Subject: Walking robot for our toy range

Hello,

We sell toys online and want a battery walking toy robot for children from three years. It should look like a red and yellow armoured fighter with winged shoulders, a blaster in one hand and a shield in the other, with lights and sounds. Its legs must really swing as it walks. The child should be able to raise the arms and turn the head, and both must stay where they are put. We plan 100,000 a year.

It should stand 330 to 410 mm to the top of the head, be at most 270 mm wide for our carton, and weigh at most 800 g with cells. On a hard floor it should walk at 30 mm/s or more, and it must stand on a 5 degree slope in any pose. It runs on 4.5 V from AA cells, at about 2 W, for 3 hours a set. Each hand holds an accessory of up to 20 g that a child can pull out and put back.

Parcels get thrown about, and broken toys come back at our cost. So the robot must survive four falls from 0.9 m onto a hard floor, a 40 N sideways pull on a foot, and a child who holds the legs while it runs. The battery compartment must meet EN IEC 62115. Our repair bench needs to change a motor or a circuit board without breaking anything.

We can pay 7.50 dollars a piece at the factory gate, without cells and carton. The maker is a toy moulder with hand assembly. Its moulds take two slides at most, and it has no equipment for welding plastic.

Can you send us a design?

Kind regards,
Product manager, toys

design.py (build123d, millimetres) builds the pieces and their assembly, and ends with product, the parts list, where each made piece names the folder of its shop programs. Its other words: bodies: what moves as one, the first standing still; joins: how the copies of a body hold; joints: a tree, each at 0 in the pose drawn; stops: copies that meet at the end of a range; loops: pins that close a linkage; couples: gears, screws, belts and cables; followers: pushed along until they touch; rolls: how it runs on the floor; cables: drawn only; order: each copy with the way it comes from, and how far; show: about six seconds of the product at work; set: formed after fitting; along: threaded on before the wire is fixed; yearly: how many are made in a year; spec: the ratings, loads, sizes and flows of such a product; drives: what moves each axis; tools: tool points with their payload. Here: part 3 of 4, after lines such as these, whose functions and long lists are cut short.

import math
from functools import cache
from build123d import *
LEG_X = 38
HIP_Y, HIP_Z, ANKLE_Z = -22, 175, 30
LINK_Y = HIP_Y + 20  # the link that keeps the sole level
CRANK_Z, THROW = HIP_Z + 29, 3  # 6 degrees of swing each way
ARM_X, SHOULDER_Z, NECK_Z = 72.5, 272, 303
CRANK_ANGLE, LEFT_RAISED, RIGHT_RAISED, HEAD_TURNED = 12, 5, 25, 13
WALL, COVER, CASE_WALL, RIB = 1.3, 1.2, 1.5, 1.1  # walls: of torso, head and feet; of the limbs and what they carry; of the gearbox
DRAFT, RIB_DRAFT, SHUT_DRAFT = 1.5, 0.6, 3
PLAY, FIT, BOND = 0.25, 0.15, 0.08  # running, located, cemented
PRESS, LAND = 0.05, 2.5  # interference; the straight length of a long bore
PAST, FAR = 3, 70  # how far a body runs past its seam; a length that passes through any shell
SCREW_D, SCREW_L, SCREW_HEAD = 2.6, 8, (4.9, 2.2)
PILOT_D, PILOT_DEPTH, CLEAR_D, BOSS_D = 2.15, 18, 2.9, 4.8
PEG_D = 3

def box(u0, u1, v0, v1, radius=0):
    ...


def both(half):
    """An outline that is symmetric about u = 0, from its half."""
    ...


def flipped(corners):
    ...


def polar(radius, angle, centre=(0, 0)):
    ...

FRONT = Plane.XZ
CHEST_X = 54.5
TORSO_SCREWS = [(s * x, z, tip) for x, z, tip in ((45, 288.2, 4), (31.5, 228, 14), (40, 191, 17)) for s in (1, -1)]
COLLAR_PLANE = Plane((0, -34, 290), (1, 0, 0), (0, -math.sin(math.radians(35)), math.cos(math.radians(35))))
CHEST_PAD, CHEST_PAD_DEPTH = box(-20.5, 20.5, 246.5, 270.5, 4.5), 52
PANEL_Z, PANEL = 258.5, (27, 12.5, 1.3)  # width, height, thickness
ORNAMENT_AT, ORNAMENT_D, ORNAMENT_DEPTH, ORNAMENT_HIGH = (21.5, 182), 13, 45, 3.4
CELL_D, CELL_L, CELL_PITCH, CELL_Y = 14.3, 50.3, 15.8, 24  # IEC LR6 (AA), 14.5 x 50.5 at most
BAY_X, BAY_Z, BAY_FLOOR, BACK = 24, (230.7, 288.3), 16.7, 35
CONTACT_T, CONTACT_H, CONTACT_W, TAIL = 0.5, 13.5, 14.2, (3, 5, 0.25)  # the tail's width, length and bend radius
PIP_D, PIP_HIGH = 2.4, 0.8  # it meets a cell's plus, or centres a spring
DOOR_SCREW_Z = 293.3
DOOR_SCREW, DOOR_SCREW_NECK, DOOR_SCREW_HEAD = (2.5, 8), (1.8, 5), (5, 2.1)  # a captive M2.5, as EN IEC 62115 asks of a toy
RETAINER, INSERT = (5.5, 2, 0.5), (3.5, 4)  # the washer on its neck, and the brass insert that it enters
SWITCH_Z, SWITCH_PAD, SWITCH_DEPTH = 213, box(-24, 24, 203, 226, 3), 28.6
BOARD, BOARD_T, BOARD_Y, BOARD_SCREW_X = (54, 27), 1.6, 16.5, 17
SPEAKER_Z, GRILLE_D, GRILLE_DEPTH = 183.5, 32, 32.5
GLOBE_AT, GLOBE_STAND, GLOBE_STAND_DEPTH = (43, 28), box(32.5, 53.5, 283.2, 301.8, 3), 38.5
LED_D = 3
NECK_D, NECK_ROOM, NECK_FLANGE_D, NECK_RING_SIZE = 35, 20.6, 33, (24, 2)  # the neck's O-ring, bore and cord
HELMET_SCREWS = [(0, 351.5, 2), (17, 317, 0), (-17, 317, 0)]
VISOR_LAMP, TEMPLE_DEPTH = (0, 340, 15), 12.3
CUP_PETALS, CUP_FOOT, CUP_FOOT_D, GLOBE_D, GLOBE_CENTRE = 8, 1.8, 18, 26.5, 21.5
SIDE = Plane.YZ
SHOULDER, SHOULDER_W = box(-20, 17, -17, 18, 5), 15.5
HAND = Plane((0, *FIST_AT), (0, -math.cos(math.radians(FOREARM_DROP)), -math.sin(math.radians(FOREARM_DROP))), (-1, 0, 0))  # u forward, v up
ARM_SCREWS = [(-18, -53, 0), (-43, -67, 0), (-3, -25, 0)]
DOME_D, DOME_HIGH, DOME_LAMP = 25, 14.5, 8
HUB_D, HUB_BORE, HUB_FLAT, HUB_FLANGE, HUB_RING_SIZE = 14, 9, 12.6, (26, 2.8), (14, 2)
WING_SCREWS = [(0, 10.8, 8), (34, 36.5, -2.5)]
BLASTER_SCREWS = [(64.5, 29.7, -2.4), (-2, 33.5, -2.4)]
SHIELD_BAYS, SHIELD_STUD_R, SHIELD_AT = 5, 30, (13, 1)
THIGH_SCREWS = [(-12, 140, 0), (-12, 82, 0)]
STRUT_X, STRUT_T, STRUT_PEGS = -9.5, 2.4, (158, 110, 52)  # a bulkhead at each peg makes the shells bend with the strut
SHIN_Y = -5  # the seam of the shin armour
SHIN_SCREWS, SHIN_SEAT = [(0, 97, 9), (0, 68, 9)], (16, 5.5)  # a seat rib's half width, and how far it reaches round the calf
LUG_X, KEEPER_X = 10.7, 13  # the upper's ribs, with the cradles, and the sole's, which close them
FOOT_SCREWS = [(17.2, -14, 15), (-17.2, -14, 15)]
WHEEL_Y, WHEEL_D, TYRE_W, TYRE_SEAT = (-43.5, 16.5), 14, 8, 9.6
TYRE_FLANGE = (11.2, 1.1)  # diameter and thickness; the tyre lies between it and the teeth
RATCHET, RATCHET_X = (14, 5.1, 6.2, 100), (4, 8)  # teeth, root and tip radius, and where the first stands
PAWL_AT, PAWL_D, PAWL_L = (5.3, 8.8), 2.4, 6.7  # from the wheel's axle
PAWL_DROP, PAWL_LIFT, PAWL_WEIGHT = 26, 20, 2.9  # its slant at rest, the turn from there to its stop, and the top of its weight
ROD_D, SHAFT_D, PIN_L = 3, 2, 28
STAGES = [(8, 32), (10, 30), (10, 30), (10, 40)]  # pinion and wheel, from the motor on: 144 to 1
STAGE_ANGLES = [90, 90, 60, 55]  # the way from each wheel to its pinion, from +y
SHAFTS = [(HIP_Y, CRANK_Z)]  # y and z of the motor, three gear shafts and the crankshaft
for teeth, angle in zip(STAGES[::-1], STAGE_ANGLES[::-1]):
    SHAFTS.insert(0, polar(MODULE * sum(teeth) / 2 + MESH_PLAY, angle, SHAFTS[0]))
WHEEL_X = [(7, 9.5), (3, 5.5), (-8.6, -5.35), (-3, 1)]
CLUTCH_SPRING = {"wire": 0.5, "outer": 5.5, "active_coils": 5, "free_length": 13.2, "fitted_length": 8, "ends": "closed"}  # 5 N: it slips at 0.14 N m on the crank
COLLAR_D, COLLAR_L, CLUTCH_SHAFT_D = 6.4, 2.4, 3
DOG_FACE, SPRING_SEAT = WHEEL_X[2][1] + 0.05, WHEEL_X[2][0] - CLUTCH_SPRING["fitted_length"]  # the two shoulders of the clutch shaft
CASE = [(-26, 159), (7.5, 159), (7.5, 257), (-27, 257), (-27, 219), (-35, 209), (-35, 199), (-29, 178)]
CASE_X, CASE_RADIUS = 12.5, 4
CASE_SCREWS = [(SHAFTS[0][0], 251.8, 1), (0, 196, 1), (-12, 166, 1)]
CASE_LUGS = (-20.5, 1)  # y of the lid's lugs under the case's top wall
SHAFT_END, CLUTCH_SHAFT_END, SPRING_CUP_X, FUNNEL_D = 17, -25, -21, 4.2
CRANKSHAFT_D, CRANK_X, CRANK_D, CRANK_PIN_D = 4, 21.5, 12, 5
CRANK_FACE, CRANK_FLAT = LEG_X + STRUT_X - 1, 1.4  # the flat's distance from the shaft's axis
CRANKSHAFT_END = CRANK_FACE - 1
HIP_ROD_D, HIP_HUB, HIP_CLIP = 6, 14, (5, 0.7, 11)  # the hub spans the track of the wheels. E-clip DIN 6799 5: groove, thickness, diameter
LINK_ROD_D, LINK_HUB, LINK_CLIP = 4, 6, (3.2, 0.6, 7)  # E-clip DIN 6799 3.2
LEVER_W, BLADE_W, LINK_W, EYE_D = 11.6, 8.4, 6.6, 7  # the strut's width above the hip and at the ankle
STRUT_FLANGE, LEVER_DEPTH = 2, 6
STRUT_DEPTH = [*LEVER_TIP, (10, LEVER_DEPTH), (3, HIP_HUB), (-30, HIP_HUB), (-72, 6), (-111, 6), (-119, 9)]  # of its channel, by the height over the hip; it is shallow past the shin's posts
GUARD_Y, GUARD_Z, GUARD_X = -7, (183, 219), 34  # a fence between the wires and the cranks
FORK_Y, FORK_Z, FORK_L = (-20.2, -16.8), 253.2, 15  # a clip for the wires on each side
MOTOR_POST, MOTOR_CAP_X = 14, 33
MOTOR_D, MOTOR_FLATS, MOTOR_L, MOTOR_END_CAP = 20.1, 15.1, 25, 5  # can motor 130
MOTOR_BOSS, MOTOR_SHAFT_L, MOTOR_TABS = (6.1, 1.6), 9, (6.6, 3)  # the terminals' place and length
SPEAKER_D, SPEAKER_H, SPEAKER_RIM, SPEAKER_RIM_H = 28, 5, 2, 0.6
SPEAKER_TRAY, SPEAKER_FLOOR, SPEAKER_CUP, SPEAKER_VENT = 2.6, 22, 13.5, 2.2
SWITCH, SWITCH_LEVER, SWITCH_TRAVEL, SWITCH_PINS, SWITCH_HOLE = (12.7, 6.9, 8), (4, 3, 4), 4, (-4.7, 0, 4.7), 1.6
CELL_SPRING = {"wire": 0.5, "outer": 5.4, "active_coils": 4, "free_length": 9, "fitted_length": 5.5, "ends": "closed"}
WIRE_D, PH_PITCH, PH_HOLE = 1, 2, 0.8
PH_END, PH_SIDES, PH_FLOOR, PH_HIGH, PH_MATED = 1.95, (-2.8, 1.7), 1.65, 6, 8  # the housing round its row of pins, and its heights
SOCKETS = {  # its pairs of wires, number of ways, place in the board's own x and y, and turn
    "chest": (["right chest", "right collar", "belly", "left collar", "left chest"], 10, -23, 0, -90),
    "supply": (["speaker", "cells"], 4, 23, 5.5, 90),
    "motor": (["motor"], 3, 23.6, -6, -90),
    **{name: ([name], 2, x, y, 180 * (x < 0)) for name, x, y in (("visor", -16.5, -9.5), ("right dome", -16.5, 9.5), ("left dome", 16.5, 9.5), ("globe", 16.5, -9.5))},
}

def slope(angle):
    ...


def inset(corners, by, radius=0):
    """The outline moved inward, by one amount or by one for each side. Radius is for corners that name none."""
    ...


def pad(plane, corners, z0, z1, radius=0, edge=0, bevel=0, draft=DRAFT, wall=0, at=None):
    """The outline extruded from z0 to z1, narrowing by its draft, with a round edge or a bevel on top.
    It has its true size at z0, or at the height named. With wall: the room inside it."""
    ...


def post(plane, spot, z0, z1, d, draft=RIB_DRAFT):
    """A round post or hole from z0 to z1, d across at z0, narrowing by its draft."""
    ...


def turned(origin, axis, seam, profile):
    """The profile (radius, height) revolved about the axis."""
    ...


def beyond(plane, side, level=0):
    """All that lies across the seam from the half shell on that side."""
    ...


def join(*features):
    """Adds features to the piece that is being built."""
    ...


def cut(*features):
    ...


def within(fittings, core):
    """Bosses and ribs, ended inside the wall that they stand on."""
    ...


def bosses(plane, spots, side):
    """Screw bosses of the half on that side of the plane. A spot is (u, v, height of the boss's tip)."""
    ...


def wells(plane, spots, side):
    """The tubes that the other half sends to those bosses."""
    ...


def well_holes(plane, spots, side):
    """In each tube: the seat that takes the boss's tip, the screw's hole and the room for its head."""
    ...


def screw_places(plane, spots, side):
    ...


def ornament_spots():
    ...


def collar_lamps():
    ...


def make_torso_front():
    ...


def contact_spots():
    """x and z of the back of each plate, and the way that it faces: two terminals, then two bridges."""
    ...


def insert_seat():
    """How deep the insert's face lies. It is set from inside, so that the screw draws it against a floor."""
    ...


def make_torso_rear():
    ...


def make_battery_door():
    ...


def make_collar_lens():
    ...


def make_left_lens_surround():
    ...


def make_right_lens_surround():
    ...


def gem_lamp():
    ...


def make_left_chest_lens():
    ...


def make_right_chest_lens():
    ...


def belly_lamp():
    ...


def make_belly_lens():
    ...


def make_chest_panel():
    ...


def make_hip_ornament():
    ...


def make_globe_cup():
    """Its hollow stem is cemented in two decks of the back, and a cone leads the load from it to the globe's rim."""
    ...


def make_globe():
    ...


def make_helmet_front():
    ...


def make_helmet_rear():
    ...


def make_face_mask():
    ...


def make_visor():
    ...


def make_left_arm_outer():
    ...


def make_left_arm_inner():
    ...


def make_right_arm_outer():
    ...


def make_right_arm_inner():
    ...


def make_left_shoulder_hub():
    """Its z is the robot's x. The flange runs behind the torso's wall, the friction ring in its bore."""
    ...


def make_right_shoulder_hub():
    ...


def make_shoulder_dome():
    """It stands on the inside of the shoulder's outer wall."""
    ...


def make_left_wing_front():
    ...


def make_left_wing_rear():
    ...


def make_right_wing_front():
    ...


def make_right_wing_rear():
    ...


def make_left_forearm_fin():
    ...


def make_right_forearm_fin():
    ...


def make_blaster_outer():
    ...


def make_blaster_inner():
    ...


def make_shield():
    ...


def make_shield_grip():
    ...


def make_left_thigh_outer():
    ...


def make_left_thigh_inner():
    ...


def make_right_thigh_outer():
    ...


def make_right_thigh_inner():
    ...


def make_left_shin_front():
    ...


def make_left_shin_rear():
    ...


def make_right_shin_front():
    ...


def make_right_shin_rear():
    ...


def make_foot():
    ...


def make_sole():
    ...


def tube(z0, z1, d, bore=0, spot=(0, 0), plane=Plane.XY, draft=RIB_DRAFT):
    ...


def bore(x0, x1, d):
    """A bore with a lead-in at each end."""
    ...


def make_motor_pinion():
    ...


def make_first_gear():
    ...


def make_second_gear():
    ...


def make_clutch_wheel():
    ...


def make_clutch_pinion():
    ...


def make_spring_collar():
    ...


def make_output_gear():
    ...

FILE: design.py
def make_crank():
    """Its pin and the flat in its bore stand on +x, and its z points away from the gearbox. The shaft's end stops on the bore's floor."""
    disc, top, r = CRANK_FACE - 2.5, LEG_X + STRUT_X + LEVER_DEPTH, (CRANKSHAFT_D - PRESS) / 2
    with BuildPart() as crank:
        join(tube(disc, CRANK_X, CRANKSHAFT_D + 4), tube(disc, CRANK_FACE, CRANK_D, draft=0))
        add(tube(CRANK_FACE, top, CRANK_PIN_D, spot=(THROW, 0), draft=RIB_DRAFT))
        chamfer(crank.faces().sort_by(Axis.Z)[-1].edges(), 0.4)
        cut(post(Plane.XY, (THROW, 0), top, CRANK_FACE + 1, CRANK_PIN_D - 3))
        with BuildSketch(Plane.XY.offset(CRANK_X)):
            Circle(r)
            with Locations((CRANK_FLAT - PRESS / 2, 0)):
                Rectangle(r, 2 * r, align=(Align.MIN, Align.CENTER), mode=Mode.SUBTRACT)
        extrude(amount=CRANKSHAFT_END - CRANK_X, mode=Mode.SUBTRACT)
        chamfer(crank.faces().sort_by(Axis.Z)[0].inner_wires()[0].edges(), 0.3)
    return crank.part


def collar_length(d):
    return max(0.8, round(0.3 * d, 1))


def collar(d, face, way):
    """Diameter and ends of the collar that is headed on a rod, that way from the face on which its press fit stops."""
    return d + 1.6, *sorted((face, face + way * collar_length(d)))


def clip_x(hub):
    return LEG_X + STRUT_X + hub + 0.2


def pivot(d, hub, clip):
    """The rod of a strut or a link. Its collar lies on the inside of the case."""
    end = clip_x(hub) + clip[1] + 1.4
    return d, -end, end, collar(d, CASE_WALL - CASE_X, 1)


WHEEL_END, EYE_END = LUG_X - 0.9, -STRUT_X  # where the hubs end between the foot's ribs, with their rods' collars
RODS = {  # diameter, both ends, and the thicker part
    "crankshaft": (CRANKSHAFT_D, -CRANKSHAFT_END, CRANKSHAFT_END, collar(CRANKSHAFT_D, WHEEL_X[3][0], -1)),
    "gear shaft": (SHAFT_D, -SHAFT_END, SHAFT_END, collar(SHAFT_D, WHEEL_X[0][1], 1)),
    "clutch shaft": (SHAFT_D, CLUTCH_SHAFT_END, SHAFT_END, (CLUTCH_SHAFT_D, SPRING_SEAT, DOG_FACE)),
    "wheel axle": (SHAFT_D, -PIN_L / 2, PIN_L / 2, collar(SHAFT_D, WHEEL_END, -1)),
    "ankle pin": (ROD_D, -PIN_L / 2, PIN_L / 2, collar(ROD_D, EYE_END, -1)),
    "hip rod": pivot(HIP_ROD_D, HIP_HUB, HIP_CLIP),
    "link rod": pivot(LINK_ROD_D, LINK_HUB, LINK_CLIP),
}


def rod_profile(name):
    d, x0, x1, (thick, start, end) = RODS[name]
    r = d / 2
    return [(0, x0), (r - 0.3, x0), (r, x0 + 0.3), (r, start), (thick / 2, start), (thick / 2, end), (r, end), (r, x1 - 0.3), (r - 0.3, x1), (0, x1)]


def wire_rod(name):
    with BuildPart() as rod:
        with BuildSketch(Plane.XZ):
            Polygon(*rod_profile(name), align=None)
        revolve(axis=Axis.Z)
    return rod.part


def make_crankshaft():
    """Knurled under the output gear. The flats at its ends face opposite ways, and set the cranks half a turn apart."""
    with BuildPart() as shaft:
        add(wire_rod("crankshaft"))
        with Locations(*[Location((s * CRANK_FLAT, 0, s * (CRANK_X - 0.2)), (0, 90 - 90 * s, 0)) for s in (1, -1)]):
            Box(CRANKSHAFT_D, CRANKSHAFT_D, CRANKSHAFT_END, align=(Align.MIN, Align.CENTER, Align.MIN), mode=Mode.SUBTRACT)
    return shaft.part


def make_gear_shaft():
    """Knurled beside its collar. It serves both gears, one each way round."""
    return wire_rod("gear shaft")


def make_clutch_shaft():
    """Pinion and collar are pressed against its thicker middle, on which the wheel slips: that sets the spring's length."""
    return wire_rod("clutch shaft")


def make_wheel_axle():
    """Knurled in its middle."""
    return wire_rod("wheel axle")


def make_ankle_pin():
    """Knurled in its middle."""
    return wire_rod("ankle pin")


def clip_grooves(hub, clip):
    inner, outer = clip_x(hub) - 0.025, clip_x(hub) + clip[1] + 0.025
    return [(-outer, -inner), (inner, outer)]


def grooved_rod(name, hub, clip):
    with BuildPart() as rod:
        add(wire_rod(name))
        cut(*[tube(x0, x1, clip[2], clip[0], draft=0) for x0, x1 in clip_grooves(hub, clip)])
    return rod.part


def make_hip_rod():
    return grooved_rod("hip rod", HIP_HUB, HIP_CLIP)


def make_link_rod():
    return grooved_rod("link rod", LINK_HUB, LINK_CLIP)


def case_body(wall=0):
    return pad(SIDE, CASE, CASE_X - CASE_WALL, -CASE_X, radius=CASE_RADIUS, edge=1.6, draft=RIB_DRAFT, wall=wall)


def spring_cup(wall=0):
    return post(SIDE, SHAFTS[3], CASE_WALL - CASE_X + wall, SPRING_CUP_X + wall, COLLAR_D + 4.2 - 2 * wall)


def rod_seats():
    """The crankshaft, the hip rod and the link rod: place, diameter, and how far out each is carried."""
    return [(SHAFTS[4], CRANKSHAFT_D, CRANK_X - PLAY), *[((y, HIP_Z), d, LEG_X + STRUT_X - PLAY) for y, d in ((HIP_Y, HIP_ROD_D), (LINK_Y, LINK_ROD_D))]]


def outriggers(side):
    """Long bosses that carry them out to the legs, with a web between those of the hips."""
    root, tip = side * (CASE_X - 0.5), side * (rod_seats()[1][2] - 1)
    return [*[post(SIDE, spot, root, side * end, d + 3.5) for spot, d, end in rod_seats()], pad(SIDE, box(HIP_Y, LINK_Y, HIP_Z - CASE_WALL / 2, HIP_Z + CASE_WALL / 2), root, tip, draft=RIB_DRAFT)]


def outrigger_holes(side, hip_fit):
    """Each is straight at its outer end, and opens toward the gears, from where its rod comes in."""
    holes, inner = [], CASE_X - CASE_WALL
    for (spot, d, end), fit in zip(rod_seats(), (FIT, hip_fit, hip_fit)):
        r = (d + fit) / 2
        mouth = r + (end - LAND - inner) * slope(RIB_DRAFT)
        holes.append(turned((0, *spot), (side, 0, 0), (0, 1, 0), [(0, inner), (mouth + 0.3, inner), (mouth, inner + 0.3), (r, end - LAND), (r, end), (0, end)]))
    return holes


def wire_guides(side):
    """A fence that keeps the wires off the crank and the strut's lever, and a fork that grips them side by side."""
    root = side * (CASE_X - 0.5)
    fence = pad(SIDE, box(GUARD_Y - 0.5, GUARD_Y + 0.5, *GUARD_Z), side * GUARD_X, root, draft=-RIB_DRAFT)
    prongs = [pad(SIDE, box(*FORK_Y, FORK_Z + s * (WIRE_D / 2 + 0.15), FORK_Z + s * (WIRE_D / 2 + 0.15 + RIB)), side * (CASE_X + FORK_L), root, draft=-RIB_DRAFT) for s in (1, -1)]
    return [fence, *prongs]


def shaft_bosses(side, shafts):
    return [post(SIDE, spot, side * (CASE_X - 0.5), side * (abs(end) + 1.3), 4.6) for spot, end in shafts]


def shaft_hole(side, spot, start, end, mouth):
    """A blind bearing. Its funnel finds a shaft that leans in the other half."""
    r, floor = (SHAFT_D + 0.1) / 2, end + 0.2
    throat = start + 1.2 * (mouth / 2 - r)
    return turned((0, *spot), (side, 0, 0), (0, 1, 0), [(0, start), (mouth / 2, start), (r + (floor - throat) * slope(RIB_DRAFT), throat), (r, floor), (0, floor)])


def make_gearbox_case():
    shafts = [(SHAFTS[1], SHAFT_END), (SHAFTS[2], SHAFT_END)]
    with BuildPart() as case:
        join(case_body(), spring_cup(), *outriggers(-1), *shaft_bosses(-1, shafts), *wire_guides(-1))
        add(post(SIDE, SHAFTS[3], SPRING_CUP_X + 0.5, CLUTCH_SHAFT_END - 1.3, 4.6))
        cut(case_body(CASE_WALL), spring_cup(CASE_WALL))
        join(*within(wells(SIDE, CASE_SCREWS, 1), case_body(CASE_WALL / 2)))
        cut(*well_holes(SIDE, CASE_SCREWS, 1), *[shaft_hole(-1, spot, CASE_X - CASE_WALL, end, SHAFT_D + 0.8) for spot, end in shafts])
        cut(shaft_hole(-1, SHAFTS[3], -SPRING_CUP_X - CASE_WALL, -CLUTCH_SHAFT_END, SHAFT_D + 0.8), *outrigger_holes(-1, -PRESS))
    return case.part


def motor_outline(more):
    """The seat of a 130 can motor: 20.1 across, 15.1 over its flats."""
    with BuildSketch() as seat:
        Circle(MOTOR_D / 2 + more)
        Rectangle(2 * MOTOR_D, MOTOR_FLATS + 2 * more, mode=Mode.INTERSECT)
    return seat.sketch


def motor_posts():
    return [(SHAFTS[0][0] + s * MOTOR_POST, SHAFTS[0][1], MOTOR_CAP_X) for s in (1, -1)]


def make_gearbox_lid():
    shafts, inner = [(spot, SHAFT_END) for spot in SHAFTS[1:4]], CASE_X - CASE_WALL
    with BuildPart() as lid:
        add(pad(SIDE, CASE, inner, CASE_X, radius=CASE_RADIUS))
        join(*outriggers(1), *shaft_bosses(1, shafts), *wire_guides(1))
        roof = CASE[2][1] - CASE_WALL - 0.1
        join(*[pad(SIDE, box(y - 1.5, y + 1.5, roof - 2, roof), inner, inner - 3, bevel=0.4, draft=1) for y in CASE_LUGS])
        with BuildSketch(SIDE.offset(CASE_X)):  # ribs along the motor's flats keep it from turning
            with Locations(SHAFTS[0]):
                with GridLocations(1, MOTOR_FLATS + 2 * FIT + RIB, 1, 2):
                    Rectangle(12, RIB)
        extrude(amount=2.8)
        join(*within(bosses(SIDE, CASE_SCREWS, 1), beyond(SIDE, 1, inner)), *within(bosses(SIDE, motor_posts(), -1), beyond(SIDE, -1, CASE_X)))
        cut(*[shaft_hole(1, spot, inner, end, FUNNEL_D) for spot, end in shafts], post(SIDE, SHAFTS[0], inner, CASE_X, MOTOR_BOSS[0] + 0.1, 0))
        cut(*outrigger_holes(1, FIT))
    return lid.part


def make_motor_cap():
    """Its z runs along the motor, from the posts. Its pocket takes an end bell that is flush with the can."""
    deep = CASE_X + MOTOR_L - MOTOR_CAP_X
    with BuildPart() as cap:
        with BuildSketch():
            SlotCenterToCenter(2 * MOTOR_POST, 6.4)
        extrude(amount=CASE_WALL)
        with BuildSketch():
            add(motor_outline(0.2 + RIB))
        extrude(amount=deep + CASE_WALL, taper=1)
        with BuildSketch():
            add(motor_outline(0.2))
        extrude(amount=deep, taper=1, mode=Mode.SUBTRACT)
        with BuildSketch(Plane.XY.offset(deep)):  # the rear bearing and the terminals come through
            Circle(MOTOR_BOSS[0] / 2 + PLAY)
            Rectangle(2 * MOTOR_TABS[0] + 2.4, 4)
        extrude(amount=CASE_WALL, mode=Mode.SUBTRACT)
        with GridLocations(2 * MOTOR_POST, 1, 2, 1):
            Hole(CLEAR_D / 2)
    return cap.part


def leg_bar(blade, rod, hub, hub_d):
    """A bar from hip to ankle, about the hip, with a hub at each end. Its z points away from the gearbox."""
    drop, eye = ANKLE_Z - HIP_Z, 2 * EYE_END - collar_length(ROD_D)
    with BuildPart() as bar:
        join(blade, tube(STRUT_T, hub, hub_d), tube(0, eye, EYE_D, spot=(0, drop)))
        cut(bore(0, hub, rod + 0.2), bore(0, eye, ROD_D - PRESS).moved(Location((0, drop, 0))))
    return bar.part


def make_leg_strut():
    """A channel that is deepest at the hip, where a sideways pull on the foot bends it most."""
    reach, drop = CRANK_Z - HIP_Z, ANKLE_Z - HIP_Z
    blade = both([(BLADE_W / 2, drop - 1, 0), (LEVER_W / 2, -30, 0), (LEVER_W / 2, reach + THROW + 5.3, 5.4)])
    depths = [(FAR, 0), (FAR, STRUT_DEPTH[0][1]), *STRUT_DEPTH, (-HIP_Z, STRUT_DEPTH[-1][1]), (-HIP_Z, 0)]
    with BuildPart() as channel:
        add(pad(Plane.XY, blade, 0, HIP_HUB + 1, draft=RIB_DRAFT))
        cut(pad(Plane.XY, inset(blade, STRUT_FLANGE), STRUT_T, HIP_HUB + 2, draft=-RIB_DRAFT))
        add(pad(SIDE, depths, -LEVER_W, LEVER_W, draft=0), mode=Mode.INTERSECT)
    with BuildPart() as strut:
        add(leg_bar(channel.part, HIP_ROD_D, HIP_HUB, HIP_ROD_D + 4))
        with BuildSketch():  # the slot of the crank pin; a hole and two slots for the thigh's pegs
            with Locations((0, reach)):
                SlotCenterToCenter(2 * THROW + 0.6, CRANK_PIN_D + 0.2, rotation=90)
            with Locations((0, STRUT_PEGS[0] - HIP_Z)):
                Circle(PEG_D / 2 + 0.05)
            with Locations(*[(0, z - HIP_Z) for z in STRUT_PEGS[1:]]):
                SlotCenterToCenter(1.2, PEG_D + 0.1, rotation=90)
        extrude(amount=STRUT_T, mode=Mode.SUBTRACT)
    return strut.part


def make_rear_link():
    blade = both([(LINK_W / 2 - 0.6, ANKLE_Z - HIP_Z - 1, 0), (LINK_W / 2 + 0.4, 3.8, 3.4)])
    with BuildPart() as link:
        add(leg_bar(pad(Plane.XY, blade, 0, STRUT_T, draft=1), LINK_ROD_D, LINK_HUB, LINK_ROD_D + 3))
    return link.part


def make_ratchet_wheel():
    """It rolls forward as it turns about its +z."""
    count, root, tip, first = RATCHET
    ends, middle = (-WHEEL_END, WHEEL_END - collar_length(SHAFT_D)), (RATCHET_X[1] - TYRE_W / 2) / 2
    seat, rim, face = TYRE_SEAT / 2, TYRE_FLANGE[0] / 2, -TYRE_W / 2 - TYRE_FLANGE[1]
    with BuildPart() as wheel:
        with BuildSketch(Plane.XY.offset(RATCHET_X[0])):
            Polygon(*[polar(r, first + 360 * k / count) for k in range(count) for r in (root, tip)], align=None)
        extrude(amount=RATCHET_X[1] - RATCHET_X[0])
        with BuildSketch(Plane.XZ):  # the tyre's seat and flange, with a lead-in over which it is stretched
            Polygon((0, face), (rim - 0.3, face), (rim, face + 0.3), (rim, -TYRE_W / 2 - 0.1), (seat, -TYRE_W / 2), (seat, TYRE_W / 2), (0, TYRE_W / 2), align=None)
        revolve(axis=Axis.Z)
        cut(post(Plane.XY, (0, 0), face, middle - 1.5, 7.4, 1), post(Plane.XY, (0, 0), RATCHET_X[1], middle + 1.5, 7.4, 1))
        join(*[tube(middle, end, 4.5) for end in ends])
        cut(bore(*ends, SHAFT_D - PRESS))
    return wheel.part


def make_tyre():
    with BuildPart() as tyre:
        Cylinder(WHEEL_D / 2, TYRE_W)
        fillet(tyre.edges().filter_by(GeomType.CIRCLE), 0.8)
        Hole(0.975 * TYRE_SEAT / 2)  # stretched on
    return tyre.part


def make_pawl():
    """Its tongue lies on the ratchet by the weight of a block on its back."""
    with BuildPart() as pawl:
        Cylinder(PAWL_D / 2, PIN_L)
        Cylinder(PAWL_D / 2 + 0.35, 2 * WHEEL_END - 0.2)
        with BuildSketch(Plane.XY.offset(RATCHET_X[0] + 0.4)):
            Polygon((0, -0.7), (0, 0.7), (-2.5, PAWL_WEIGHT), (-PAWL_L, PAWL_WEIGHT), (-PAWL_L, -0.7), align=None)
        extrude(amount=RATCHET_X[1] - RATCHET_X[0] - 0.2)
    return pawl.part


# ---------------------------------------------------------------- electrics


def contact_outline(width):
    """A plate that stands on the bay's floor, with a tail through it."""
    tail, long, _ = TAIL
    return both([(tail / 2 - 0.3, -long, 0.5), (tail / 2, -WALL - 0.5, 0), (tail / 2, 0, 0), (width / 2, 0, 0.5), (width / 2, CONTACT_H, 1.5)])


def pips(width):
    """One for each cell that the plate serves."""
    return [(x, CELL_Y - BAY_FLOOR) for x in sorted({(CONTACT_W - width) / 2, (width - CONTACT_W) / 2})]


def flat_contact(width):
    pip = lambda spot, z: post(Plane.XY, spot, z, z + PIP_HIGH, PIP_D + 2 * PIP_HIGH, 45)
    with BuildPart() as plate:
        add(pad(Plane.XY, contact_outline(width), 0, CONTACT_T, draft=0))
        join(*[pip(spot, CONTACT_T) for spot in pips(width)])
        cut(*[pip(spot, 0) for spot in pips(width)])
    return plate.part


def contact(width):
    """Its tail is bent over behind the floor."""
    wide, _, radius = TAIL
    flat, start, arc = flat_contact(width), radius - WALL, (radius + CONTACT_T / 2) * math.pi / 2
    pivot = Axis((0, start, CONTACT_T + radius), (-1, 0, 0))
    with BuildPart() as plate:
        add(flat - beyond(FRONT, -1, -start))
        revolve(Plane((0, start, CONTACT_T / 2), (1, 0, 0), (0, -1, 0)) * Face.make_rect(wide, CONTACT_T), pivot, 90)
        add((flat - beyond(FRONT, 1, arc - start)).moved(Location((0, arc, 0))).rotate(pivot, 90))
    return plate.part


def make_terminal_contact():
    return contact(CONTACT_W)


def make_bridge_contact():
    return contact(CONTACT_W + CELL_PITCH)


def coil(spring):
    with BuildPart() as wound:
        Cylinder(spring["outer"] / 2, spring["fitted_length"], align=(Align.CENTER, Align.CENTER, Align.MIN))
        Hole(spring["outer"] / 2 - spring["wire"])
    return wound.part


def make_clutch_spring():
    return coil(CLUTCH_SPRING)

def make_cell_spring():
    return coil(CELL_SPRING)


def pin_row(ways):
    return [((k - (ways - 1) / 2) * PH_PITCH, 0) for k in range(ways)]


def socket_place(name):
    """On the board's underside, in the board's own coordinates."""
    _, _, x, y, turn = SOCKETS[name]
    return Location((x, y, 0), (180, 0, turn))


def socket_holes(name):
    return [tuple((socket_place(name) * Pos(*pin)).position)[:2] for pin in pin_row(SOCKETS[name][1])]


def make_board():
    with BuildPart() as board:
        with BuildSketch():
            RectangleRounded(*BOARD, 2)
            with GridLocations(2 * BOARD_SCREW_X, 1, 2, 1):
                Circle(CLEAR_D / 2, mode=Mode.SUBTRACT)
            with Locations(*[(x, 0) for x in SWITCH_PINS]):
                Circle(SWITCH_HOLE / 2, mode=Mode.SUBTRACT)
            with Locations(*[hole for name in SOCKETS for hole in socket_holes(name)]):
                Circle(PH_HOLE / 2, mode=Mode.SUBTRACT)
        extrude(amount=BOARD_T)
    return board.part


# ---------------------------------------------------------------- bought parts

ON_TOP, BELOW = (Align.CENTER, Align.CENTER, Align.MIN), (Align.CENTER, Align.CENTER, Align.MAX)


def pan_head(d, high):
    with BuildPart() as head:
        Cylinder(d / 2, high, align=ON_TOP)
        fillet(head.faces().sort_by(Axis.Z)[-1].edges(), 1)
        with BuildSketch(Plane.XY.offset(high)):
            Rectangle(2.6, 0.6)
            Rectangle(0.6, 2.6)
        extrude(amount=-1.2, mode=Mode.SUBTRACT)
    return head.part


def make_screw():
    with BuildPart() as screw:
        add(pan_head(*SCREW_HEAD))
        Cylinder(SCREW_D / 2, SCREW_L - 2, align=BELOW)
        with Locations((0, 0, 2 - SCREW_L)):
            Cone(0.25, SCREW_D / 2, 2, align=BELOW)
    return screw.part


def make_door_screw():
    (d, length), (neck, free) = DOOR_SCREW, DOOR_SCREW_NECK
    with BuildPart() as screw:
        add(pan_head(*DOOR_SCREW_HEAD))
        Cylinder(neck / 2, free, align=BELOW)
        with Locations((0, 0, -free)):
            Cylinder(d / 2, length - free, align=BELOW)
        chamfer(screw.faces().sort_by(Axis.Z)[0].edges(), 0.3)
    return screw.part


def make_retainer():
    """The screw's thread is turned through it once, and can't fall back."""
    with BuildPart() as washer:
        Cylinder(RETAINER[0] / 2, RETAINER[2], align=BELOW)
        Hole(RETAINER[1] / 2)
    return washer.part


def make_insert():
    with BuildPart() as insert:
        Cylinder(INSERT[0] / 2, INSERT[1], align=BELOW)
        Hole(DOOR_SCREW[0] / 2)
    return insert.part


def ph_block(ways, less, z0, z1):
    half = (ways - 1) * PH_PITCH / 2 + PH_END
    return pad(Plane.XY, inset(box(-half, half, *PH_SIDES), less), z0, z1, draft=0)


def ph_key(ways, more):
    """The plug's rib, or with more the window for it in the socket's wall."""
    half = (ways - 1) * PH_PITCH / 2 - 0.5 + more
    return pad(Plane.XY, box(-half, half, 0, PH_SIDES[1] + more - 0.05), PH_FLOOR, PH_HIGH, draft=0)


def ph_socket(ways):
    with BuildPart() as socket:
        add(ph_block(ways, 0, 0, PH_HIGH))
        cut(ph_block(ways, 0.5, PH_FLOOR, PH_HIGH), ph_key(ways, 0.1))
        with Locations(*[(*pin, 1) for pin in pin_row(ways)]):
            Box(0.5, 0.5, 8.8)
    return socket.part


def ph_plug(ways):
    with BuildPart() as plug:
        join(ph_block(ways, 0.49, PH_FLOOR, PH_HIGH), ph_key(ways, 0), ph_block(ways, 0.05, PH_HIGH, PH_MATED))
        with Locations(*[(*pin, PH_FLOOR) for pin in pin_row(ways)]):
            Box(0.5, 0.5, 4, align=ON_TOP, mode=Mode.SUBTRACT)
    return plug.part


def make_chest_socket():
    return ph_socket(SOCKETS["chest"][1])


def make_chest_plug():
    return ph_plug(SOCKETS["chest"][1])


def make_supply_socket():
    return ph_socket(SOCKETS["supply"][1])


def make_supply_plug():
    return ph_plug(SOCKETS["supply"][1])


def make_motor_socket():
    return ph_socket(SOCKETS["motor"][1])


def make_motor_plug():
    return ph_plug(SOCKETS["motor"][1])


def make_lamp_socket():
    return ph_socket(SOCKETS["visor"][1])


def make_lamp_plug():
    return ph_plug(SOCKETS["visor"][1])


def e_clip(size):
    groove, thick, d = size
    with BuildPart() as clip:
        with BuildSketch():
            Circle(d / 2)
            Circle(groove / 2, mode=Mode.SUBTRACT)
            Rectangle(d, 0.85 * groove, align=(Align.MIN, Align.CENTER), mode=Mode.SUBTRACT)
        extrude(amount=thick)
    return clip.part


def make_hip_clip():
    return e_clip(HIP_CLIP)


def make_link_clip():
    return e_clip(LINK_CLIP)


def o_ring(size):
    with BuildPart() as ring:
        Torus((size[0] + size[1]) / 2, size[1] / 2)
    return ring.part


def make_neck_ring():
    return o_ring(NECK_RING_SIZE)


def make_shoulder_ring():
    return o_ring(HUB_RING_SIZE)


def make_cell():
    with BuildPart() as cell:
        Cylinder(CELL_D / 2, CELL_L - 1.2, align=ON_TOP)
        fillet(cell.edges().filter_by(GeomType.CIRCLE), 0.4)
        Cylinder(2.55, CELL_L, align=ON_TOP)
    return cell.part


def make_led():
    with BuildPart() as led:
        Cylinder(LED_D / 2, 5.2, align=ON_TOP)
        fillet(led.faces().sort_by(Axis.Z)[-1].edges(), 1.4)
        Cylinder(LED_D / 2 + 0.4, 1, align=ON_TOP)
        with GridLocations(2.5, 1, 2, 1):
            Box(0.5, 0.5, 4, align=BELOW)
    return led.part


def make_motor():
    with BuildPart() as motor:
        with BuildSketch():
            add(motor_outline(0))
        extrude(amount=MOTOR_END_CAP - MOTOR_L)
        fillet(motor.faces().sort_by(Axis.Z)[-1].edges(), 0.9)
        with BuildSketch(Plane.XY.offset(MOTOR_END_CAP - MOTOR_L)):
            add(motor_outline(-0.05))
        extrude(amount=-MOTOR_END_CAP)
        Cylinder(MOTOR_BOSS[0] / 2, MOTOR_BOSS[1], align=ON_TOP)
        Cylinder(SHAFT_D / 2 + 0.02, 2 * MOTOR_BOSS[1] + 2, mode=Mode.SUBTRACT)
        with Locations((0, 0, -MOTOR_L)):
            Cylinder(MOTOR_BOSS[0] / 2, MOTOR_TABS[1] / 2, align=BELOW)
            with GridLocations(2 * MOTOR_TABS[0], 1, 2, 1):
                Box(0.4, 2, MOTOR_TABS[1], align=BELOW)
    return motor.part


def make_motor_shaft():
    with BuildPart() as shaft:
        with Locations((0, 0, -MOTOR_BOSS[1] - 0.9)):
            Cylinder(SHAFT_D / 2, MOTOR_SHAFT_L + MOTOR_BOSS[1] + 0.9, align=ON_TOP)
        chamfer(shaft.edges().group_by(Axis.Z)[-1], 0.2)
    return shaft.part


def make_speaker_basket():
    a, b, g = SPEAKER_D / 2 - SPEAKER_RIM - 0.8, SPEAKER_FLOOR / 2, -SPEAKER_RIM_H
    with BuildPart() as basket:
        with BuildSketch(Plane.XZ):  # 0.5 mm sheet, pressed to a tray with a flat rim
            with BuildLine():
                Polyline((0, -SPEAKER_TRAY), (b, -SPEAKER_TRAY), (a, g), (SPEAKER_D / 2, g), (SPEAKER_D / 2, g - 0.5), (a + 0.5, g - 0.5), (b + 0.4, -SPEAKER_TRAY - 0.5), (0, -SPEAKER_TRAY - 0.5), close=True)
            make_face()
        revolve(axis=Axis.Z)
        with PolarLocations((SPEAKER_CUP + SPEAKER_FLOOR) / 4, 6):
            Cylinder(SPEAKER_VENT / 2, 100, mode=Mode.SUBTRACT)
        with Locations((0, 0, -SPEAKER_H)):
            Cylinder(SPEAKER_CUP / 2, SPEAKER_H - SPEAKER_TRAY, align=(Align.CENTER, Align.CENTER, Align.MIN))  # the magnet in its cup
        fillet(basket.edges().group_by(Axis.Z)[0], 0.5)
    return basket.part


def make_speaker_cone():
    a, g, c = SPEAKER_D / 2 - SPEAKER_RIM, -SPEAKER_RIM_H, SPEAKER_CUP * 0.36
    roll, low = 0.07 * SPEAKER_D, -SPEAKER_TRAY + 0.6
    with BuildPart() as cone:
        with BuildSketch(Plane.XZ):  # rim, roll, cone and dome: one curve drawn twice, 0.25 mm apart
            with BuildLine():
                for up in (0, 0.25):
                    Line((a - 0.02, g + up), (a - 0.8, g + up))
                    ThreePointArc((a - 0.8, g + up), (a - 0.8 - roll / 2, g + up + 0.1 * roll), (a - 0.8 - roll, g + up))
                    Line((a - 0.8 - roll, g + up), (c, low + up))
                    ThreePointArc((c, low + up), (c / 2, low + up + 0.19 * c), (0, low + up + 0.25 * c))
                Line((a - 0.02, g), (a - 0.02, g + 0.25))
                Line((0, low + 0.25 * c), (0, low + 0.25 * c + 0.25))
            make_face()
        revolve(axis=Axis.Z)
    return cone.part


def make_speaker_gasket():
    with BuildPart() as gasket:
        Cylinder(SPEAKER_D / 2, SPEAKER_RIM_H, align=(Align.CENTER, Align.CENTER, Align.MAX))
        Cylinder(SPEAKER_D / 2 - SPEAKER_RIM, SPEAKER_RIM_H, align=(Align.CENTER, Align.CENTER, Align.MAX), mode=Mode.SUBTRACT)
    return gasket.part


def make_speaker_terminals():
    wide = (SPEAKER_FLOOR - SPEAKER_CUP) / 2 - 0.6
    with BuildPart() as terminals:
        with Locations((0, -(SPEAKER_FLOOR + SPEAKER_CUP) / 4, -SPEAKER_TRAY - 0.5)):
            Box(SPEAKER_CUP * 0.38, wide, 0.6, align=(Align.CENTER, Align.CENTER, Align.MAX))
        with Locations((-SPEAKER_CUP * 0.1, -(SPEAKER_FLOOR + SPEAKER_CUP) / 4, -SPEAKER_TRAY - 1.1), (SPEAKER_CUP * 0.1, -(SPEAKER_FLOOR + SPEAKER_CUP) / 4, -SPEAKER_TRAY - 1.1)):
            Cylinder(min(wide, SPEAKER_CUP * 0.2) * 0.4, 0.2, align=(Align.CENTER, Align.CENTER, Align.MAX))  # solder
    return terminals.part


def make_switch():
    long, wide, high = SWITCH
    with BuildPart() as body:
        Box(long - 0.4, wide - 0.4, high, align=ON_TOP)
        with Locations((0, 0, high)):
            Box(long, wide, high - 0.8, align=BELOW)  # the steel frame
        with Locations((0, 0, high)):
            Box(SWITCH_LEVER[0] + SWITCH_TRAVEL + 0.2, SWITCH_LEVER[1] + 0.2, 2, mode=Mode.SUBTRACT)
        with Locations(*[(x, 0, -1.2) for x in SWITCH_PINS]):
            Box(1.2, 0.4, 4)
    return body.part


def make_switch_lever():
    with BuildPart() as lever:
        with Locations((-SWITCH_TRAVEL / 2, 0, SWITCH[2] - 0.95)):
            Box(SWITCH_LEVER[0], SWITCH_LEVER[1], SWITCH_LEVER[2] + 0.95, align=ON_TOP)
    return lever.part


# ---------------------------------------------------------------- where everything stands


def across(x, y, z, turn=0, way=1):
    """For a piece whose z lies along the robot's x (or -x), turned about +x from +y."""
    return Location((x, y, z), (turn, 0, 0)) * Plane((0, 0, 0), (0, 1, 0), (way, 0, 0)).location


def facing(x, y, z, way, x_way=(1, 0, 0)):
    return Plane((x, y, z), x_way, way).location


def crank_pin(s):
    return polar(s * THROW, 90 - CRANK_ANGLE, SHAFTS[4])


def swing(s):
    y, z = crank_pin(s)
    return -math.degrees(math.atan2(y - HIP_Y, z - HIP_Z))


def leg(s):
    return Location((s * LEG_X, HIP_Y, HIP_Z), (swing(s), 0, 0)) * Location((0, -HIP_Y, -HIP_Z))


def foot(s):
    return Location((leg(s) * Pos(0, HIP_Y, ANKLE_Z)).position - Vector(0, HIP_Y, ANKLE_Z))


def bar(s, y):
    return Location((s * (LEG_X + STRUT_X), y, HIP_Z), (swing(s), 0, 0)) * facing(0, 0, 0, (s, 0, 0), (0, s, 0))


def arm(s):
    return Location((s * ARM_X, 0, SHOULDER_Z), (-(LEFT_RAISED if s > 0 else RIGHT_RAISED), 0, 0))


def handed(s, spots):
    return spots if s > 0 else flipped(spots)


def sideways(s, spots):
    return [(y, z, s * tip) for y, z, tip in spots]


def gear_turns():
    """How each shaft stands, so that every tooth lies in a gap."""
    turns = [0]
    for (pinion, wheel), angle in zip(STAGES, STAGE_ANGLES):
        turns.append(angle + 180 / wheel - (turns[-1] - angle - 180) * pinion / wheel)
    return turns


def shaft(k, x=0):
    return across(x, *SHAFTS[k], gear_turns()[k])


HEAD = Rot(0, 0, HEAD_TURNED)
BLASTER = arm(-1) * HAND.location
SHIELD_GRIP = arm(1) * HAND.location
SHIELD_PLACE = SHIELD_GRIP * facing(*SHIELD_AT, 0, (1, 0, 0), (0, 0, -1))
GLOBE_PLACE = Location((*GLOBE_AT, GLOBE_STAND[2][1] + CUP_FOOT + BOND))
BOARD_PLACE = facing(0, BOARD_Y, SWITCH_Z, (0, 1, 0))
MOTOR_PLACE = across(CASE_X, *SHAFTS[0], way=-1)
SPEAKER_PLACE = facing(0, GRILLE_DEPTH - WALL - 1, SPEAKER_Z, (0, 1, 0))
FEET = [(s, y) for s in (1, -1) for y in WHEEL_Y]
PLUGS = {name: BOARD_PLACE * socket_place(name) for name in SOCKETS}
LAMP_PLUGS = list(PLUGS.values())[3:]
CELLS = [(CELL_PITCH, -1), (0, 1), (-CELL_PITCH, -1)]  # x, and which way the plus points


def dome(s):
    return arm(s) * across(s * (SHOULDER_W - COVER - BOND), 0, 0, way=s)


def cell_place(x, up):
    """At the cell's minus end, looking to its plus."""
    end = BAY_Z[up > 0] - up * (CONTACT_T + PIP_HIGH)
    return facing(x, CELL_Y, end - up * CELL_L, (0, 0, up))


@cache
def lamps():
    """Each LED stands with its flange on the mouth of its socket."""
    behind = lambda x, z, depth: facing(x, 1 - depth, z, (0, -1, 0))
    x, z, depth = gem_lamp()
    return {
        "visor": HEAD * behind(*VISOR_LAMP), "left chest": behind(x, z, depth), "right chest": behind(-x, z, depth), "belly": behind(*belly_lamp()),
        "left dome": dome(1) * Pos(0, 0, DOME_LAMP - 1), "right dome": dome(-1) * Pos(0, 0, DOME_LAMP - 1), "globe": GLOBE_PLACE * Location((0, 0, -1), (0, 0, 90)),
        **{f"{side} collar": behind(*spot) for side, spot in zip(("left", "right"), collar_lamps())},
    }


if __name__ == "__main__":
    screw, axle, pin, crank, led, cell = make_screw(), make_wheel_axle(), make_ankle_pin(), make_crank(), make_led(), make_cell()
    hip_clip, link_clip, socket, plug = make_hip_clip(), make_link_clip(), make_lamp_socket(), make_lamp_plug()
    wheel, tyre, pawl, sole, upper, strut, link = make_ratchet_wheel(), make_tyre(), make_pawl(), make_sole(), make_foot(), make_leg_strut(), make_rear_link()
    ornament, lens, ring, spring, terminal, bridge = make_hip_ornament(), make_shoulder_dome(), make_shoulder_ring(), make_cell_spring(), make_terminal_contact(), make_bridge_contact()
    spindle, contacts = make_gear_shaft(), [facing(x, BAY_FLOOR, z, (0, 0, up), (up, 0, 0)) for x, z, up in contact_spots()]
    assembly = Compound(children=[
        Location() * make_torso_front(),  # Torso front-1
        Location() * make_torso_rear(),  # Torso rear-1
        Location() * make_battery_door(),  # Battery door-1
        COLLAR_PLANE.location * make_collar_lens(),  # Collar lens-1
        Location() * make_left_lens_surround(),  # Left lens surround-1
        Location() * make_right_lens_surround(),  # Right lens surround-1
        Location() * make_left_chest_lens(),  # Left chest lens-1
        Location() * make_right_chest_lens(),  # Right chest lens-1
        Location() * make_belly_lens(),  # Belly lens-1
        facing(0, -CHEST_PAD_DEPTH, PANEL_Z, (0, -1, 0)) * make_chest_panel(),  # Chest panel-1
        *[facing(x, -ORNAMENT_DEPTH, z, (0, -1, 0)) * ornament for x, z in ornament_spots()],  # Hip ornament
        GLOBE_PLACE * make_globe_cup(),  # Globe cup-1
        GLOBE_PLACE * make_globe(),  # Globe-1
        HEAD * make_helmet_front(),  # Helmet front-1
        HEAD * make_helmet_rear(),  # Helmet rear-1
        HEAD * make_face_mask(),  # Face mask-1
        HEAD * make_visor(),  # Visor-1
        Location((0, 0, NECK_Z - 2)) * make_neck_ring(),  # Neck friction ring-1
        arm(1) * make_left_arm_outer(),  # Left arm outer-1
        arm(1) * make_left_arm_inner(),  # Left arm inner-1
        arm(-1) * make_right_arm_outer(),  # Right arm outer-1
        arm(-1) * make_right_arm_inner(),  # Right arm inner-1
        arm(1) * across(-ARM_X, 0, 0) * make_left_shoulder_hub(),  # Left shoulder hub-1
        arm(-1) * across(ARM_X, 0, 0) * make_right_shoulder_hub(),  # Right shoulder hub-1
        *[across(s * (CHEST_X + 0.75), 0, SHOULDER_Z) * ring for s in (1, -1)],  # Shoulder friction ring
        *[dome(s) * lens for s in (1, -1)],  # Shoulder dome
        arm(1) * make_left_wing_front(),  # Left wing front-1
        arm(1) * make_left_wing_rear(),  # Left wing rear-1
        arm(-1) * make_right_wing_front(),  # Right wing front-1
        arm(-1) * make_right_wing_rear(),  # Right wing rear-1
        arm(1) * make_left_forearm_fin(),  # Left forearm fin-1
        arm(-1) * make_right_forearm_fin(),  # Right forearm fin-1
        BLASTER * make_blaster_outer(),  # Blaster outer-1
        BLASTER * make_blaster_inner(),  # Blaster inner-1
        SHIELD_PLACE * make_shield(),  # Shield-1
        SHIELD_GRIP * make_shield_grip(),  # Shield grip-1
        leg(1) * make_left_thigh_outer(),  # Left thigh outer-1
        leg(1) * make_left_thigh_inner(),  # Left thigh inner-1
        leg(-1) * make_right_thigh_outer(),  # Right thigh outer-1
        leg(-1) * make_right_thigh_inner(),  # Right thigh inner-1
        leg(1) * Pos(0, SHIN_Y, 0) * make_left_shin_front(),  # Left shin front-1
        leg(1) * Pos(0, SHIN_Y, 0) * make_left_shin_rear(),  # Left shin rear-1
        leg(-1) * Pos(0, SHIN_Y, 0) * make_right_shin_front(),  # Right shin front-1
        leg(-1) * Pos(0, SHIN_Y, 0) * make_right_shin_rear(),  # Right shin rear-1
        *[bar(s, HIP_Y) * strut for s in (1, -1)],  # Leg strut
        *[bar(s, LINK_Y) * link for s in (1, -1)],  # Rear link
        *[foot(s) * across(0, y, ANKLE_Z, way=s) * pin for s in (1, -1) for y in (HIP_Y, LINK_Y)],  # Ankle pin
        *[foot(s) * upper for s in (1, -1)],  # Foot
        *[foot(s) * sole for s in (1, -1)],  # Sole
        *[foot(s) * across(0, y, WHEEL_D / 2) * wheel for s, y in FEET],  # Ratchet wheel
        *[foot(s) * across(0, y, WHEEL_D / 2) * tyre for s, y in FEET],  # Tyre
        *[foot(s) * across(0, y, WHEEL_D / 2) * axle for s, y in FEET],  # Wheel axle
        *[foot(s) * across(0, y + PAWL_AT[0], WHEEL_D / 2 + PAWL_AT[1], PAWL_DROP) * pawl for s, y in FEET],  # Pawl
        Location() * make_gearbox_case(),  # Gearbox case-1
        Location() * make_gearbox_lid(),  # Gearbox lid-1
        across(MOTOR_CAP_X, *SHAFTS[0]) * make_motor_cap(),  # Motor cap-1
        MOTOR_PLACE * make_motor(),  # Motor-1
        MOTOR_PLACE * make_motor_shaft(),  # Motor shaft-1
        shaft(0) * make_motor_pinion(),  # Motor pinion-1
        shaft(1) * make_first_gear(),  # First gear-1
        shaft(2) * make_second_gear(),  # Second gear-1
        *[across(0, *SHAFTS[k], way=s) * spindle for k, s in ((1, 1), (2, -1))],  # Gear shaft
        shaft(3) * make_clutch_shaft(),  # Clutch shaft-1
        shaft(3) * make_clutch_wheel(),  # Clutch wheel-1
        shaft(3) * make_clutch_pinion(),  # Clutch pinion-1
        shaft(3, SPRING_SEAT) * make_clutch_spring(),  # Clutch spring-1
        shaft(3, SPRING_SEAT - COLLAR_L) * make_spring_collar(),  # Spring collar-1
        shaft(4) * make_output_gear(),  # Output gear-1
        across(0, *SHAFTS[4], 90 - CRANK_ANGLE) * make_crankshaft(),  # Crankshaft-1
        *[across(0, *SHAFTS[4], s * 90 - CRANK_ANGLE, s) * crank for s in (1, -1)],  # Crank
        across(0, HIP_Y, HIP_Z) * make_hip_rod(),  # Hip rod-1
        across(0, LINK_Y, HIP_Z) * make_link_rod(),  # Link rod-1
        *[across(s * clip_x(HIP_HUB), HIP_Y, HIP_Z, -90, s) * hip_clip for s in (1, -1)],  # Hip clip
        *[across(s * clip_x(LINK_HUB), LINK_Y, HIP_Z, -90, s) * link_clip for s in (1, -1)],  # Link clip
        *[cell_place(x, up) * cell for x, up in CELLS],  # Cell
        *[cell_place(x, up) * Pos(0, 0, -CELL_SPRING["fitted_length"]) * spring for x, up in CELLS],  # Cell spring
        *[place * terminal for place in contacts[:2]],  # Terminal contact
        *[place * bridge for place in contacts[2:]],  # Bridge contact
        BOARD_PLACE * make_board(),  # Board-1
        BOARD_PLACE * Pos(0, 0, BOARD_T) * make_switch(),  # Power switch-1
        BOARD_PLACE * Pos(0, 0, BOARD_T) * make_switch_lever(),  # Power switch lever-1
        PLUGS["chest"] * make_chest_socket(),  # Chest socket-1
        PLUGS["chest"] * make_chest_plug(),  # Chest plug-1
        PLUGS["supply"] * make_supply_socket(),  # Supply socket-1
        PLUGS["supply"] * make_supply_plug(),  # Supply plug-1
        PLUGS["motor"] * make_motor_socket(),  # Motor socket-1
        PLUGS["motor"] * make_motor_plug(),  # Motor plug-1
        *[place * socket for place in LAMP_PLUGS],  # Lamp socket
        *[place * plug for place in LAMP_PLUGS],  # Lamp plug
        SPEAKER_PLACE * make_speaker_basket(),  # Speaker basket-1
        SPEAKER_PLACE * make_speaker_cone(),  # Speaker cone-1
        SPEAKER_PLACE * make_speaker_gasket(),  # Speaker gasket-1
        SPEAKER_PLACE * make_speaker_terminals(),  # Speaker terminals-1
        *[place * led for place in lamps().values()],  # LED
        *[place * screw for place in screw_places(FRONT, TORSO_SCREWS, 1)],  # Torso screw
        facing(0, BACK + WALL, DOOR_SCREW_Z, (0, 1, 0)) * make_door_screw(),  # Door screw-1
        facing(0, BACK - 0.1, DOOR_SCREW_Z, (0, 1, 0)) * make_retainer(),  # Retaining washer-1
        facing(0, insert_seat(), DOOR_SCREW_Z, (0, 1, 0)) * make_insert(),  # Door insert-1
        *[facing(s * BOARD_SCREW_X, BOARD_Y, SWITCH_Z, (0, -1, 0)) * screw for s in (1, -1)],  # Board screw
        *[place * screw for place in screw_places(SIDE, CASE_SCREWS, 1)],  # Gearbox screw
        *[across(x + CASE_WALL, y, z) * screw for y, z, x in motor_posts()],  # Motor screw
        *[HEAD * place * screw for place in screw_places(FRONT, HELMET_SCREWS, 1)],  # Helmet screw
        *[arm(s) * place * screw for s in (1, -1) for place in screw_places(SIDE, sideways(s, ARM_SCREWS), s)],  # Arm screw
        *[arm(s) * place * screw for s in (1, -1) for place in screw_places(FRONT, handed(s, WING_SCREWS), 1)],  # Wing screw
        *[BLASTER * place * screw for place in screw_places(Plane.XY, BLASTER_SCREWS, 1)],  # Blaster screw
        *[leg(s) * place * screw for s in (1, -1) for place in screw_places(SIDE, sideways(s, THIGH_SCREWS), -s)],  # Thigh screw
        *[leg(s) * Pos(0, SHIN_Y, 0) * place * screw for s in (1, -1) for place in screw_places(FRONT, SHIN_SCREWS, 1)],  # Shin screw
        *[foot(s) * place * screw for s in (1, -1) for place in screw_places(Plane.XY, FOOT_SCREWS, 1)],  # Sole screw
    ])


# ---------------------------------------------------------------- the product

SIDES = (("left", "Left", 1, 1), ("right", "Right", -1, 2))  # in joints, in pieces, x, number of the copy
RED, YELLOW, MILKY, VIOLET, WHITE = "#c4161c plastic", "#f7b516 plastic", "#e9d3dc plastic", "#b4a4d8 plastic", "#f0eee6 plastic"
MADE = {
    ("ABS", YELLOW): ["Torso front", "Torso rear", "Battery door", "Blaster outer", "Blaster inner", "Shield", "Shield grip",
                      *[f"{side} {name}" for side in ("Left", "Right") for name in ("wing front", "wing rear", "forearm fin", "shin front", "shin rear")]],
    ("ABS", RED): ["Helmet front", "Helmet rear", "Foot", "Sole",
                   *[f"{side} {name}" for side in ("Left", "Right") for name in ("arm outer", "arm inner", "shoulder hub", "thigh outer", "thigh inner")]],
    ("ABS", "chrome"): ["Face mask", "Left lens surround", "Right lens surround", "Chest panel", "Hip ornament"],
    ("ABS", MILKY): ["Collar lens", "Belly lens", "Shoulder dome", "Globe", "Globe cup"],  # a translucent grade
    ("ABS", VIOLET): ["Visor", "Left chest lens", "Right chest lens"],  # a translucent grade
    ("ABS", WHITE): ["Gearbox case", "Gearbox lid", "Motor cap"],
    ("acetal (POM)", WHITE): ["Motor pinion", "First gear", "Second gear", "Clutch wheel", "Clutch pinion", "Spring collar", "Output gear", "Crank", "Ratchet wheel", "Pawl"],
    ("acetal (POM)", RED): ["Leg strut", "Rear link"],
    ("TPE", "black rubber"): ["Tyre"],
    ("cold-heading steel C10C", "nickel"): ["Gear shaft", "Clutch shaft", "Crankshaft", "Hip rod", "Link rod", "Ankle pin", "Wheel axle"],
    ("brass C260", "nickel"): ["Terminal contact", "Bridge contact"],
    ("spring steel", "nickel"): ["Cell spring", "Clutch spring"],
    ("FR4", "green"): ["Board"],
}
MOTOR_NAME, SWITCH_NAME = "small brushed DC motor 130, 6 V, 12500 rpm", "slide switch SPDT, 12.7 x 6.9, 4 mm travel, lever 4"
SPEAKER_NAME = "small loudspeaker 28 x 5, 8 ohm, 0.5 W"
BOUGHT = {
    **{f"{use} screw": {"bought": "TAPPING 2.6x8"} for use in ("Torso", "Board", "Gearbox", "Motor", "Helmet", "Arm", "Wing", "Blaster", "Thigh", "Shin", "Sole")},
    "Door screw": {
        "bought": "captive pan head screw M2.5 x 8, cross recess, 3 of thread", "material": "steel", "finish": "zinc steel", "grams": 0.5,
        "threads": [{"male": True, "d": DOOR_SCREW[0], "pitch": 0.45, "from": [0, 0, -DOOR_SCREW_NECK[1]], "to": [0, 0, -DOOR_SCREW[1]]}],
    },
    "Retaining washer": {"bought": "nylon retaining washer for M2.5, 5.5 x 0.5", "material": "nylon", "finish": "white plastic", "grams": 0.01, "flexible": True},
    "Door insert": {"bought": "INSERT M2.5x4"},
    "Hip clip": {"bought": "DIN6799 5"},
    "Link clip": {"bought": "DIN6799 3.2"},
    "Neck friction ring": {"bought": "ORING 24x2"},
    "Shoulder friction ring": {"bought": "ORING 14x2"},
    "Cell": {"bought": "CELL AA", "grams": 23},  # alkaline
    "LED": {"bought": "LED 3"},
    "Motor": {"bought": MOTOR_NAME, "material": "steel", "finish": "zinc steel", "grams": 16.6},
    "Motor shaft": {"bought": MOTOR_NAME, "material": "steel", "finish": "steel", "grams": 0.27},
    "Speaker basket": {"bought": SPEAKER_NAME, "material": "zinc steel", "finish": "zinc steel", "grams": 5.2},
    "Speaker cone": {"bought": SPEAKER_NAME, "material": "paper or polyester film", "finish": "black", "grams": 0.16, "flexible": True},
    "Speaker gasket": {"bought": SPEAKER_NAME, "material": "grey board", "finish": "grey", "grams": 0.08},
    "Speaker terminals": {"bought": SPEAKER_NAME, "material": "epoxy board with solder pads", "finish": "green", "grams": 0.03},
    "Power switch": {"bought": SWITCH_NAME, "material": "zinc steel", "finish": "zinc steel", "grams": 1.54},
    "Power switch lever": {"bought": SWITCH_NAME, "material": "pom", "finish": "black plastic", "grams": 0.3},
}
for use, name in (("Chest", "chest"), ("Supply", "supply"), ("Motor", "motor"), ("Lamp", "visor")):
    ways = SOCKETS[name][1]
    BOUGHT[f"{use} socket"] = {"bought": f"JST PH socket B{ways}B-PH-K, {ways} ways, 2 A", "material": "nylon", "finish": WHITE, "grams": round(0.05 * ways, 2)}
    BOUGHT[f"{use} plug"] = {"bought": f"JST PH plug PHR-{ways} with crimp contacts, {ways} ways, 2 A", "material": "nylon", "finish": WHITE, "grams": round(0.06 * ways, 2)}
SOCKET_COPIES = ["Chest socket-1", "Supply socket-1", "Motor socket-1", *[f"Lamp socket-{k + 1}" for k in range(len(LAMP_PLUGS))]]
PLUG_COPIES = [name.replace("socket", "plug") for name in SOCKET_COPIES]
LEDS = {name: f"LED-{k + 1}" for k, name in enumerate(lamps())}
TRAIN = [  # each shaft: its joint, its pinion, its wheel
    ("motor", "Motor pinion-1", None), ("first gear", "First gear-1", "First gear-1"), ("second gear", "Second gear-1", "Second gear-1"),
    ("clutch", "Clutch pinion-1", "Clutch wheel-1"), ("crank", None, "Output gear-1"),
]
WHEELS = [(f"{side} {end}", s, y) for side, _, s, _ in SIDES for end, y in zip(("toe", "heel"), WHEEL_Y)]
HIP_SWING = math.degrees(math.asin(THROW / (CRANK_Z - HIP_Z)))
X, Y, Z = Vector(1, 0, 0), Vector(0, 1, 0), Vector(0, 0, 1)


def copies(name, count, group=1):
    """So many copies of a piece; the second group follows the first."""
    return [f"{name}-{(group - 1) * count + k + 1}" for k in range(count)]


def point(place, x=0, y=0, z=0):
    return (place * Pos(x, y, z)).position


def way(place, x=0, y=0, z=0):
    return point(place, x, y, z) - place.position


def hinge(name, on, at, axis=X, moves=None, **more):
    return {"name": name, "type": "hinge", "on": on, "moves": moves or name, "at": at, "axis": axis, **more}


def put(names, source=None, travel=30):
    return {"put": [names] if isinstance(names, str) else names, **({"from": source, "travel": travel} if source is not None else {})}


def group(name, *steps):
    return {"group": name, "steps": list(steps)}


def raised(s):
    return LEFT_RAISED if s > 0 else RIGHT_RAISED


BODIES = {
    "torso": ["Torso front-1", "Torso rear-1"],
    "head": ["Helmet front-1", "Helmet rear-1", "Face mask-1", "Visor-1", LEDS["visor"], "Neck friction ring-1", *copies("Helmet screw", 3)],
    "switch": ["Power switch lever-1"],
    "motor": ["Motor shaft-1", "Motor pinion-1"],
    "first gear": ["First gear-1", "Gear shaft-1"],
    "second gear": ["Second gear-1", "Gear shaft-2"],
    "clutch": ["Clutch shaft-1", "Clutch wheel-1", "Clutch pinion-1", "Clutch spring-1", "Spring collar-1"],  # the wheel is loose on the shaft, and rides over the dogs when the legs are held
    "crank": ["Output gear-1", "Crankshaft-1", *copies("Crank", 2)],
}
JOINS = [
    *[[name, "Torso front-1", "glue"] for name in ("Collar lens-1", "Left lens surround-1", "Right lens surround-1", "Left chest lens-1", "Right chest lens-1", "Belly lens-1", "Chest panel-1", *copies("Hip ornament", 2))],
    ["Face mask-1", "Helmet front-1", "glue"], ["Visor-1", "Helmet front-1", "glue"], ["Speaker gasket-1", "Torso rear-1", "glue"],
    ["Globe cup-1", "Torso rear-1", "glue"], ["Globe-1", "Globe cup-1", "glue"], ["Shield-1", "Shield grip-1", "glue"],
    *[[LEDS[name], lens, "glue"] for name, lens in zip(LEDS, ("Visor-1", "Left chest lens-1", "Right chest lens-1", "Belly lens-1", *copies("Shoulder dome", 2), "Globe cup-1", "Torso front-1", "Torso front-1"))],
    ["Shield grip-1", "Left arm inner-1", "press"], ["Blaster inner-1", "Right arm inner-1", "press"],  # tapers that a hand pushes in and pulls out
    ["Motor pinion-1", "Motor shaft-1", "press"], ["First gear-1", "Gear shaft-1", "press"], ["Second gear-1", "Gear shaft-2", "press"],
    ["Clutch pinion-1", "Clutch shaft-1", "press"], ["Spring collar-1", "Clutch shaft-1", "press"],
    *[[name, "Crankshaft-1", "press"] for name in ("Output gear-1", *copies("Crank", 2))],
    ["Hip rod-1", "Gearbox case-1", "press"], ["Link rod-1", "Gearbox case-1", "press"], ["Door insert-1", "Torso rear-1", "press"],
    *[[spring, plate, "solder"] for spring, plate in zip(copies("Cell spring", 3), ("Bridge contact-1", "Bridge contact-2", "Terminal contact-2"))],
    *[[name, "Board-1", "solder"] for name in ("Power switch-1", *SOCKET_COPIES)],
    *[[plug, socket, "press"] for plug, socket in zip(PLUG_COPIES, SOCKET_COPIES)],
]
